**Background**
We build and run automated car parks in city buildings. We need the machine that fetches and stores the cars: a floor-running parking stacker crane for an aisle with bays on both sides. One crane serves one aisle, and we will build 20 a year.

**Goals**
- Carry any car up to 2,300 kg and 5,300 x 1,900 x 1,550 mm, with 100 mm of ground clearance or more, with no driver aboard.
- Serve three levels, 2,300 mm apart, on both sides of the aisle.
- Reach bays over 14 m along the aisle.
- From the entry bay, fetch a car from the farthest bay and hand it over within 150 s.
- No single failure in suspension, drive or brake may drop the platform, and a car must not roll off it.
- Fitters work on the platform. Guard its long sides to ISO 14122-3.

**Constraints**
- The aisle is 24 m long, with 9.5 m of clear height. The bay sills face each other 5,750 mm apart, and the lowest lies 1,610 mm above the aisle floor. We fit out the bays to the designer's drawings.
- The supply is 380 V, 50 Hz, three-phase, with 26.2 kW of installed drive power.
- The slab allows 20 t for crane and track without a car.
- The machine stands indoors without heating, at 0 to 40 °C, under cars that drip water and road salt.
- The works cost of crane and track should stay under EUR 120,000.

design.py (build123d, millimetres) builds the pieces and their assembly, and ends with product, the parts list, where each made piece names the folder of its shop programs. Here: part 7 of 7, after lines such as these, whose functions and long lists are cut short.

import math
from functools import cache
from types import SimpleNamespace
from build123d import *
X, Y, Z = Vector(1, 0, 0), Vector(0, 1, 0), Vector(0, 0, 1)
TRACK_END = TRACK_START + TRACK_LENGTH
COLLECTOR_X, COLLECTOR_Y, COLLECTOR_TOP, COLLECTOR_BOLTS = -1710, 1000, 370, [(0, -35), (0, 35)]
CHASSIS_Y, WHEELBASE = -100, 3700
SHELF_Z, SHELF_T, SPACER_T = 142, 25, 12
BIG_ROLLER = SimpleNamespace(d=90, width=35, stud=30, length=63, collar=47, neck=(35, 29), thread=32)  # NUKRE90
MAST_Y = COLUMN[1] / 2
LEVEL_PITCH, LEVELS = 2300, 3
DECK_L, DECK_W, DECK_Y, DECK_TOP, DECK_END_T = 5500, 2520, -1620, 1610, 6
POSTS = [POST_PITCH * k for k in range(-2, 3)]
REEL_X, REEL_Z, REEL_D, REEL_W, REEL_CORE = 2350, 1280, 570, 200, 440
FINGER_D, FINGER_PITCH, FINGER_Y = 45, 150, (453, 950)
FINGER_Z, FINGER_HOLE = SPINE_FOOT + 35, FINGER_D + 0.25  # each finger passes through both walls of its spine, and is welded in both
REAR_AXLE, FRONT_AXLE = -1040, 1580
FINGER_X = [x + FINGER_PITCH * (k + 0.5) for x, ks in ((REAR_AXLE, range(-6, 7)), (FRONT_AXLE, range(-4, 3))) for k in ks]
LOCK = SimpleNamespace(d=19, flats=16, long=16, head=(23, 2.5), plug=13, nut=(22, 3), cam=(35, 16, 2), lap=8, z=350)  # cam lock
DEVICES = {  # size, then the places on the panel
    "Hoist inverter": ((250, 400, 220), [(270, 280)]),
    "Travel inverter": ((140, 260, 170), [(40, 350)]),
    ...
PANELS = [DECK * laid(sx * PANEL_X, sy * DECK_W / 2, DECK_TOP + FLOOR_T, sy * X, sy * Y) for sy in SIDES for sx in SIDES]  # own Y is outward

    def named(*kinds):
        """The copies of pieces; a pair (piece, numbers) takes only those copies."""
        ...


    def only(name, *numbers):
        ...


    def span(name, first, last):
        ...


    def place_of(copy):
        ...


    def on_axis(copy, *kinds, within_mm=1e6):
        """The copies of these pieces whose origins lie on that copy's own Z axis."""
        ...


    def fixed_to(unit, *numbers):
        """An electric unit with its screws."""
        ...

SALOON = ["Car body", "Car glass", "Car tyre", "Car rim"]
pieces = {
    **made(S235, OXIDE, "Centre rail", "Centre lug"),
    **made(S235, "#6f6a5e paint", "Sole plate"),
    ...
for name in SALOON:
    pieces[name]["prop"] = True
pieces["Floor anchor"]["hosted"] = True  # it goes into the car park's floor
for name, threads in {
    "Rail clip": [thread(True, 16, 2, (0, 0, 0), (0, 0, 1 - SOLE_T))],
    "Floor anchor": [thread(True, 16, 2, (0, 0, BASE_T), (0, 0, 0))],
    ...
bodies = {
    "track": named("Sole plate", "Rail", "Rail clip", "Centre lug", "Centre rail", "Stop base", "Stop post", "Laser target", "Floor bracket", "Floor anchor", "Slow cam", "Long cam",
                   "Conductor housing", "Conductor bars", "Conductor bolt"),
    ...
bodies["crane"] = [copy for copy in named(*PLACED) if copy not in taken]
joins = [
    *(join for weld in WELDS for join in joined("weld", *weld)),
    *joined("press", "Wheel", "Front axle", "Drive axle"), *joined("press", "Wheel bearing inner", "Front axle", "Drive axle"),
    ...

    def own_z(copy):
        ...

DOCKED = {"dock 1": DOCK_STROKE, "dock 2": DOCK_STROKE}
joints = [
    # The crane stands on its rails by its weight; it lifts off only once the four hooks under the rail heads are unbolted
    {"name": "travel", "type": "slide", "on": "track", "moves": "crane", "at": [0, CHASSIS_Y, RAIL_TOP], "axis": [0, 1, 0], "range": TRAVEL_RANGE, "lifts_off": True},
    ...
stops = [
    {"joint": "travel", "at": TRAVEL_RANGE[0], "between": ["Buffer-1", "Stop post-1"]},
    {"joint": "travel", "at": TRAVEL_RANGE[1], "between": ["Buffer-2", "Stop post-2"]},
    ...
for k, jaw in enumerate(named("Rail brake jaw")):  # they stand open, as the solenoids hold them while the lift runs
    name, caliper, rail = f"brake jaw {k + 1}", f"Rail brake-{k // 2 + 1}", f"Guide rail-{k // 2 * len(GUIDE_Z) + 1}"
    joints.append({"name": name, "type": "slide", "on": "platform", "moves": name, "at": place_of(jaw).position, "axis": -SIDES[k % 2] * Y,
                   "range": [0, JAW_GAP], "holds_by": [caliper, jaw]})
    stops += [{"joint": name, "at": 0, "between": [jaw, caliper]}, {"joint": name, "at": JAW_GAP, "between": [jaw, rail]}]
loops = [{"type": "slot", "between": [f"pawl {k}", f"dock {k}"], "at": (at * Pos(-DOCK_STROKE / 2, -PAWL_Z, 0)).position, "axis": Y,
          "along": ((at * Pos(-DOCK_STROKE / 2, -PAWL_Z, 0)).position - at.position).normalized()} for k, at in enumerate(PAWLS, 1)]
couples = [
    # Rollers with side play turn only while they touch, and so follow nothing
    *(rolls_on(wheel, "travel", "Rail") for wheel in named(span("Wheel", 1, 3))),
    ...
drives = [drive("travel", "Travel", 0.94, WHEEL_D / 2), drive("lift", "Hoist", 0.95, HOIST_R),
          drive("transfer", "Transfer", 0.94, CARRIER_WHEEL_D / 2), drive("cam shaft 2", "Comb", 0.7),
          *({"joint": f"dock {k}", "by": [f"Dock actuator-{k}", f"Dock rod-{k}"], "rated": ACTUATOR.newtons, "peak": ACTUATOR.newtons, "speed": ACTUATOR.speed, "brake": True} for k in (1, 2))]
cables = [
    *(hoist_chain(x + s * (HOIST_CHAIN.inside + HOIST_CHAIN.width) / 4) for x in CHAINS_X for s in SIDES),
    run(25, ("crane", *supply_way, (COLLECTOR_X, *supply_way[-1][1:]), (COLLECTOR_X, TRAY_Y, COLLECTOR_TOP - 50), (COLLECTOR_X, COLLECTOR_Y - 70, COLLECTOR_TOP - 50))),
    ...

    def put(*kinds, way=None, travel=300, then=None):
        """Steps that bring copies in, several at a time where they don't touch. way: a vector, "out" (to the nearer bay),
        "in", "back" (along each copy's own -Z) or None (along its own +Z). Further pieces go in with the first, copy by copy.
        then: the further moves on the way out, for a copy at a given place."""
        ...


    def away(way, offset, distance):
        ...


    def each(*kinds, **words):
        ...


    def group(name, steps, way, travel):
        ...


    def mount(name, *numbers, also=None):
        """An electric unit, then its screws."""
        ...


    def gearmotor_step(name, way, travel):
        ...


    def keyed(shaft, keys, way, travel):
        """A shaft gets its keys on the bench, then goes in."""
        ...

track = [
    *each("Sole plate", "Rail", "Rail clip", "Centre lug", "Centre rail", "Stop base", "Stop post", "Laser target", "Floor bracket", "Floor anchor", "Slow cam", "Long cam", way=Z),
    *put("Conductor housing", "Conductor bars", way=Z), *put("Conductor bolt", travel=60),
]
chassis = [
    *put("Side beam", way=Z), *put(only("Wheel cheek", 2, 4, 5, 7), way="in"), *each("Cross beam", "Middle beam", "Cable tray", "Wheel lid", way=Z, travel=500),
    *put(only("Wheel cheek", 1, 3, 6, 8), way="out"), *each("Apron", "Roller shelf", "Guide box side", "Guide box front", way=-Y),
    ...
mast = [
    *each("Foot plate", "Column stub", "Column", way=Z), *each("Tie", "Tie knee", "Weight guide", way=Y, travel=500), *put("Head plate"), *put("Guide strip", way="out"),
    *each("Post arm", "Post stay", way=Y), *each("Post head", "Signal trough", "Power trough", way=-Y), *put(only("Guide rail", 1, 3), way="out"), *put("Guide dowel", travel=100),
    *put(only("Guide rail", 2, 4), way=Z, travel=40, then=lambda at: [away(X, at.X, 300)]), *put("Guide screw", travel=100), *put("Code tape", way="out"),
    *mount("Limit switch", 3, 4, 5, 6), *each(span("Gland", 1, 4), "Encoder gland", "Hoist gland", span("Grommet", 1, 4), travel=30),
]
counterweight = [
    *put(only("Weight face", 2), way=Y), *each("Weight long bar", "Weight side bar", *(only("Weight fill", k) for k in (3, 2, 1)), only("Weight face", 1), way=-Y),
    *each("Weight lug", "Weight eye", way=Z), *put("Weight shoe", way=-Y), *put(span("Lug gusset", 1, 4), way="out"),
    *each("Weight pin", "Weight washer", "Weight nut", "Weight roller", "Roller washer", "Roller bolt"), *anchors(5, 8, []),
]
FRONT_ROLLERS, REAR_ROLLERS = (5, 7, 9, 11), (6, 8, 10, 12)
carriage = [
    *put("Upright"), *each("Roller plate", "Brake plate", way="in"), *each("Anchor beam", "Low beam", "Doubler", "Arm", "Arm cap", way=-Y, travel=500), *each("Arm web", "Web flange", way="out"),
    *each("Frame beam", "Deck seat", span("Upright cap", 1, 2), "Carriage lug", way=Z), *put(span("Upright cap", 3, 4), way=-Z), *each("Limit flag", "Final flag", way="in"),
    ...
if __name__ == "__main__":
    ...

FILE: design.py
    def rear_roller(k):
        """Goes in behind the guide once the carriage stands at the mast."""
        stud = f"Guide roller stud-{k}"
        return [{"group": f"rear roller {k}", "steps": put([stud], [f"Guide roller-{k}"]) + put(only("Roller spacer", k), travel=80)},
                {"put": [f"@rear roller {k}"], "path": [-own_z(stud) * (BIG_ROLLER.length - SPACER_T + 1), 500 * Y]}]

    deck = [
        *each("Pad foot", "Deck pad", "Track beam", "Edge beam", "Outer joist", "Middle joist", "Dock web", way=Z), *put(span("Edge rib", 1, 7), way=-Y),
        *put(span("Edge rib", 8, 14), way=Y), *each("Deck end", "Photocell plate", "Dock plate", "Dock barrel", way="out"), *each("Reel plate", "Actuator plate", way=-Z, travel=500),
        *each("Pawl cheek", "Pawl rest", "Deck track", "Track ramp", "Track flare", "Walkway plate", "Well plate", "Horn plate", span("Cable horn", 1, 2), "Home flag", way=Z),
        *put("Dock bush", travel=60), *put("Dock actuator", "Dock rod", way=-Z), *put("Actuator bolt", travel=40), *put("Dock bolt", travel=700),
        *put("Pawl", way=-Z, travel=400), *each("Pawl screw", "Dock pin", travel=85), *put("Pawl nut", travel=60, then=lambda at: [-600 * Z]),
        *put("Reel body", "Reel drum", way=-Z, travel=600), *put("Reel bolt", travel=50, then=lambda at: [away(X, at.X - REEL_X, 150), -900 * Z]), *mount("Photocell"),
    ]

    def railing(k):
        """One panel, welded and painted by itself; the two on the mast's side carry the scanners."""
        posts, far = (len(POSTS) * (k - 1) + 1, len(POSTS) * k), k > 2
        steps = each(span("Railing foot", *posts), span("Railing post", *posts), only("Hand rail", k), only("Toe board", k), way=Z, travel=100)
        steps += put(span("Knee rail", 2 * k - 1, 2 * k), way=-Y if far else Y) + each(*[only("Aerial mast", 1)] * (k == 3), *[only("Scanner plate", k - 2)] * far, travel=100)
        if far:
            scanner, *screws = fixed_to("Deck scanner", k - 2)
            steps += put([scanner], way=-Y) + put(screws, travel=30, then=lambda at: [away(Y, at.Y - place_of(scanner).position.Y, 300)])
        return group(f"railing {k}", steps, Z, 1500)

    top_beam = [
        *each("Beam pad", only("Beam flange", 1), "Beam web", only("Beam flange", 2), way=Z), *put(only("Beam rib", *range(1, 13, 2)), way=-Y),
        *put(only("Beam rib", *range(2, 13, 2)), way=Y), *each("Hoist torque plate", "Outrigger", "Block seat", "Hoist bed", way=Z),
        *put(span("Buffer", 9, 10), travel=100),
    ]

    def sprocket_set(shaft, keys):
        """Keys, then the twin sprockets and their two blocks, from both ends."""
        sprockets, blocks, sleeves = (on_axis(shaft, kind, within_mm=600) for kind in ("Hoist sprocket", "Plummer block", "Plummer sleeve"))
        return [*put([shaft]), *put(named(only("Hoist key", keys)), way=Y, travel=40),
                *(step for k, way in enumerate((-X, X)) for step in put([sprockets[k]], way=way, travel=900) + put([blocks[k]], [sleeves[k]], way=way, travel=900)),
                *put([copy.replace("sprocket", "sprocket screw") for copy in sprockets], travel=60)]

    hoist = [
        *group("hoist line", [
            *sprocket_set("Right shaft-1", 6), *each(only("Hoist key", 5), "Hoist gear key", way=Y, travel=40), *gearmotor_step("Hoist", -X, 400),
            *put(only("Sleeve coupling", 2), way=-X), *keyed("Middle shaft-1", named(only("Hoist key", 3, 4)), -X, 200), *put(only("Sleeve coupling", 1), way=-X),
            *group("left end", [*sprocket_set("Left shaft-1", 1), *put(only("Hoist key", 2), way=Y, travel=40)], -X, 200), *put("Sleeve screw", travel=40)], Z, 600),
        *put("Hoist case bolt", travel=55),
        *(step for k in (1, 2) for step in group(f"idler set {k}", sprocket_set(f"Idler shaft-{k}", 6 + k), Z, 500)),
        *put("Plummer bolt", travel=300), {"put": named("Hoist chain"), "in_place": "wound"}, *put("Keeper post"),
        *(step for k in (1, 2) for step in group(f"keeper {k}", put(only("Keeper top", k)) + put(only("Chain keeper", k), way=-Z), Z, 200)), *put("Keeper bolt"),
    ]
    carrier = [
        *put("Carrier side", way=Z), *each("Carrier brace", "Box tray", "Chain track", only("Earth stud", 5), "Bush shelf", "Horn cheek", span("Cable horn", 3, 4), "Gland plate", way=Z),
        *put("Bulkhead", way="out"), *each("Side bracket", "Jack lug", way=Z), *put("Chain pan", way=-Z), *each("Reel gland", "Carrier buffer", "Jack screw", travel=60),
        *put("Guide bush"), *each("Bush washer", "Bush bolt", travel=50), *mount("Carrier switch"), *mount("Carrier junction box"),
        *gearmotor_step("Transfer", Z, 400), *gearmotor_step("Comb", Z, 400), *put("Carrier case bolt", travel=60), *each("Axle sprocket", "Cam sprocket", "Axle nut plate", "Cam nut plate", way=Z),
        *(step for axle, keys in (("Carrier axle-1", [10]), ("Linked axle-1", [11, 12]), ("Driven axle-1", [9, 13, 14]), ("Carrier axle-2", [15]))
          for step in keyed(axle, named(only("Axle key", *keys)), Y, 900)),
        *keyed("Cam shaft-1", ["Cam sprocket key-1"], Y, 900), *keyed("Driven cam shaft-1", ["Cam sprocket key-2", "Comb gear key-1"], Y, 900),
        *put("Axle bearing", "Axle bearing ring", travel=200), *put("Cam bearing", "Cam bearing ring", travel=200), *each("Axle bearing bolt", "Cam bearing bolt", "Slot bolt", travel=60),
        *each("Grub screw", "Axle sprocket screw", "Cam sprocket screw", travel=40),
        *put(span("Axle key", 1, 8), way=-X, travel=30), *each("Carrier wheel", "End washer", "End bolt", travel=120),
        *put("Crank key", way=-Z, travel=30), *put("Crank", travel=100),
        *put("Cam roller stud", "Cam roller", way="back", travel=100), *put("Carrier roller stud", "Carrier roller", way="back", travel=100),
        *put("Carrier roller nut", travel=60), {"put": named("Axle chain", "Cam chain"), "in_place": "wound"},
    ]
    comb = [
        *put("Spine", way=Z), *put("Comb bar", way=Z), *put("Spine cap", way="out"), *put(span("Finger", 1, len(FINGER_X)), way=-Y, travel=120),
        *put(span("Finger", len(FINGER_X) + 1, 2 * len(FINGER_X)), way=Y, travel=120), *each("Cam pad", "Guide pin", "Comb flag", way=-Z),
        *put("Comb cover"), *put("Cover screw", travel=40),
    ]
    cabinet = [
        *put("Cabinet shell"), *put("Panel rail", way=Y, travel=400), *put("Cabinet floor", way=-Z), *each("Cabinet roof", "Cabinet frame", "Switch pad"), *put("Door stop", way=X),
        *each(only("Earth stud", 1), span("Grommet", 5, 13), way=Z, travel=30),
        *group("panel", [*put("Panel"), *(step for name in DEVICES for step in mount(name)), *each("Board spacer", "Brake board", "Board screw", travel=50)], Y, 500),
        *put("Panel bolt", travel=60), *mount("Brake resistor"), *mount("Main switch", also="Switch handle"),
    ]
    door = [
        *put("Cabinet door"), *each("Door rail", "Door rib", only("Earth stud", 2), "Door gasket", way=-Y, travel=100), *put("Cabinet fan", "Fan impeller"), *each("Filter grille", "Grille screw"),
        *mount("Stop box", 3, also="Stop button"), *put("Door nut", travel=150), *put("Lock barrel", travel=50), *each("Lock nut", "Lock plug", way="back", travel=50),
    ]
    order = [
        *track, *group("chassis", chassis, Z, 800), *put(only("Rail hook", 2, 4), way="in"),
        *put(only("Rail hook", 1, 3), way="in", travel=100, then=lambda at: [1000 * Z]),
        *put("Hook bolt", travel=300, then=lambda at: [away(Y, CHASSIS_Y - at.Y, 1150), 1000 * Z]),
        *put("Collector", way=Y, travel=TRACK_END - COLLECTOR_Y + 200), *put("Collector bolt", travel=60),
        *put("Foot shim"), *group("mast", mast, Z, 500),
        *each("Foot washer", "Foot bolt", "Foot dowel", travel=100, then=lambda at: [away(Y, at.Y - MAST_Y, 2800)]),
        # Counterweight and carriage wait on timber props until the hoist chains are hung; the props are left out
        *group("counterweight", counterweight, Z, 2300), *group("carriage", carriage, -Y, 2800), *(step for k in REAR_ROLLERS for step in rear_roller(k)),
        *put(only("Guide roller nut", *REAR_ROLLERS), travel=60), *put("Rail brake", only("Rail brake jaw", 1, 3), only("Rail brake jaw", 2, 4), way="out", travel=100),
        *put("Rail brake bolt", travel=60), *group("deck", deck, Z, 1700), *each("Deck washer", "Deck bolt", travel=60),
        *(step for k in range(1, len(PANELS) + 1) for step in railing(k)), *put("Railing bolt", travel=60),
        *put("Railing nut", travel=40, then=lambda at: [away(Y, at.Y - DECK_Y, 300)]),
        *group("top beam", top_beam, Z, 500), *put("Head bolt", travel=100), *put("Head nut", travel=60), *hoist,
        *group("carrier", carrier, Z, 1600), *group("comb", comb, Z, 1600),
        *group("cabinet", cabinet, Z, 500), *put("Cabinet bolt", travel=50),
        # The hinges are tacked with the bare door in place, and the finished door is hung on their pins while it stands open; it is put on shut
        {"group": "door", "steps": door}, {"put": ["@door"], "path": [(LOCK.lap + 1) * X, 200 * Y]}, *put("Frame hinge", "Hinge ring", "Door hinge", way=Y, travel=50),
        {"put": named(*SALOON), "from": Z, "travel": 1500},  # in use the comb picks the car up from below
    ]

    product = {
        "name": "Automated parking stacker crane",
        "yearly": 20,
        "pieces": pieces,
        "bodies": bodies,
        "joins": joins,
        "joints": joints,
        "stops": stops,
        "loops": loops,
        "couples": couples,
        "followers": [{"joint": "comb lift", "between": ["Cam pad-3", "Cam roller-3"], "toward": -1}],
        "drives": drives,
        "tools": [{"on": "Spine-1", "at": [(REAR_AXLE + FRONT_AXLE) / 2, DECK_Y, FINGER_Z + FINGER_D / 2], "payload_kg": 2300}],
        "cables": cables,
        "order": order,
        "show": [
            {"move": {"travel": -4200, "lift": 2 * LEVEL_PITCH}, "seconds": 2},
            {"move": DOCKED, "seconds": 0.4},
            {"move": {"transfer": 2400}, "seconds": 1},
            {"move": {"cam shaft 2": -180}, "seconds": 0.5},
            {"move": {"cam shaft 2": 0}, "seconds": 0.5},
            {"move": {"transfer": 0}, "seconds": 1},
            {"move": dict.fromkeys(DOCKED, 0), "seconds": 0.4},
            {"move": {"travel": 0, "lift": 0}, "seconds": 2},
        ],
        "stands": False,
        "mounted": named("Sole plate", "Centre lug", "Stop base", "Floor bracket"),
        "part_of": "automated car park",
        # An estimate: 13.5 t for the crane, and 3.2 t for the track that is drawn with it
        "spec": {"grams": 16700000, "volts": 380, "watts": 26200},
    }
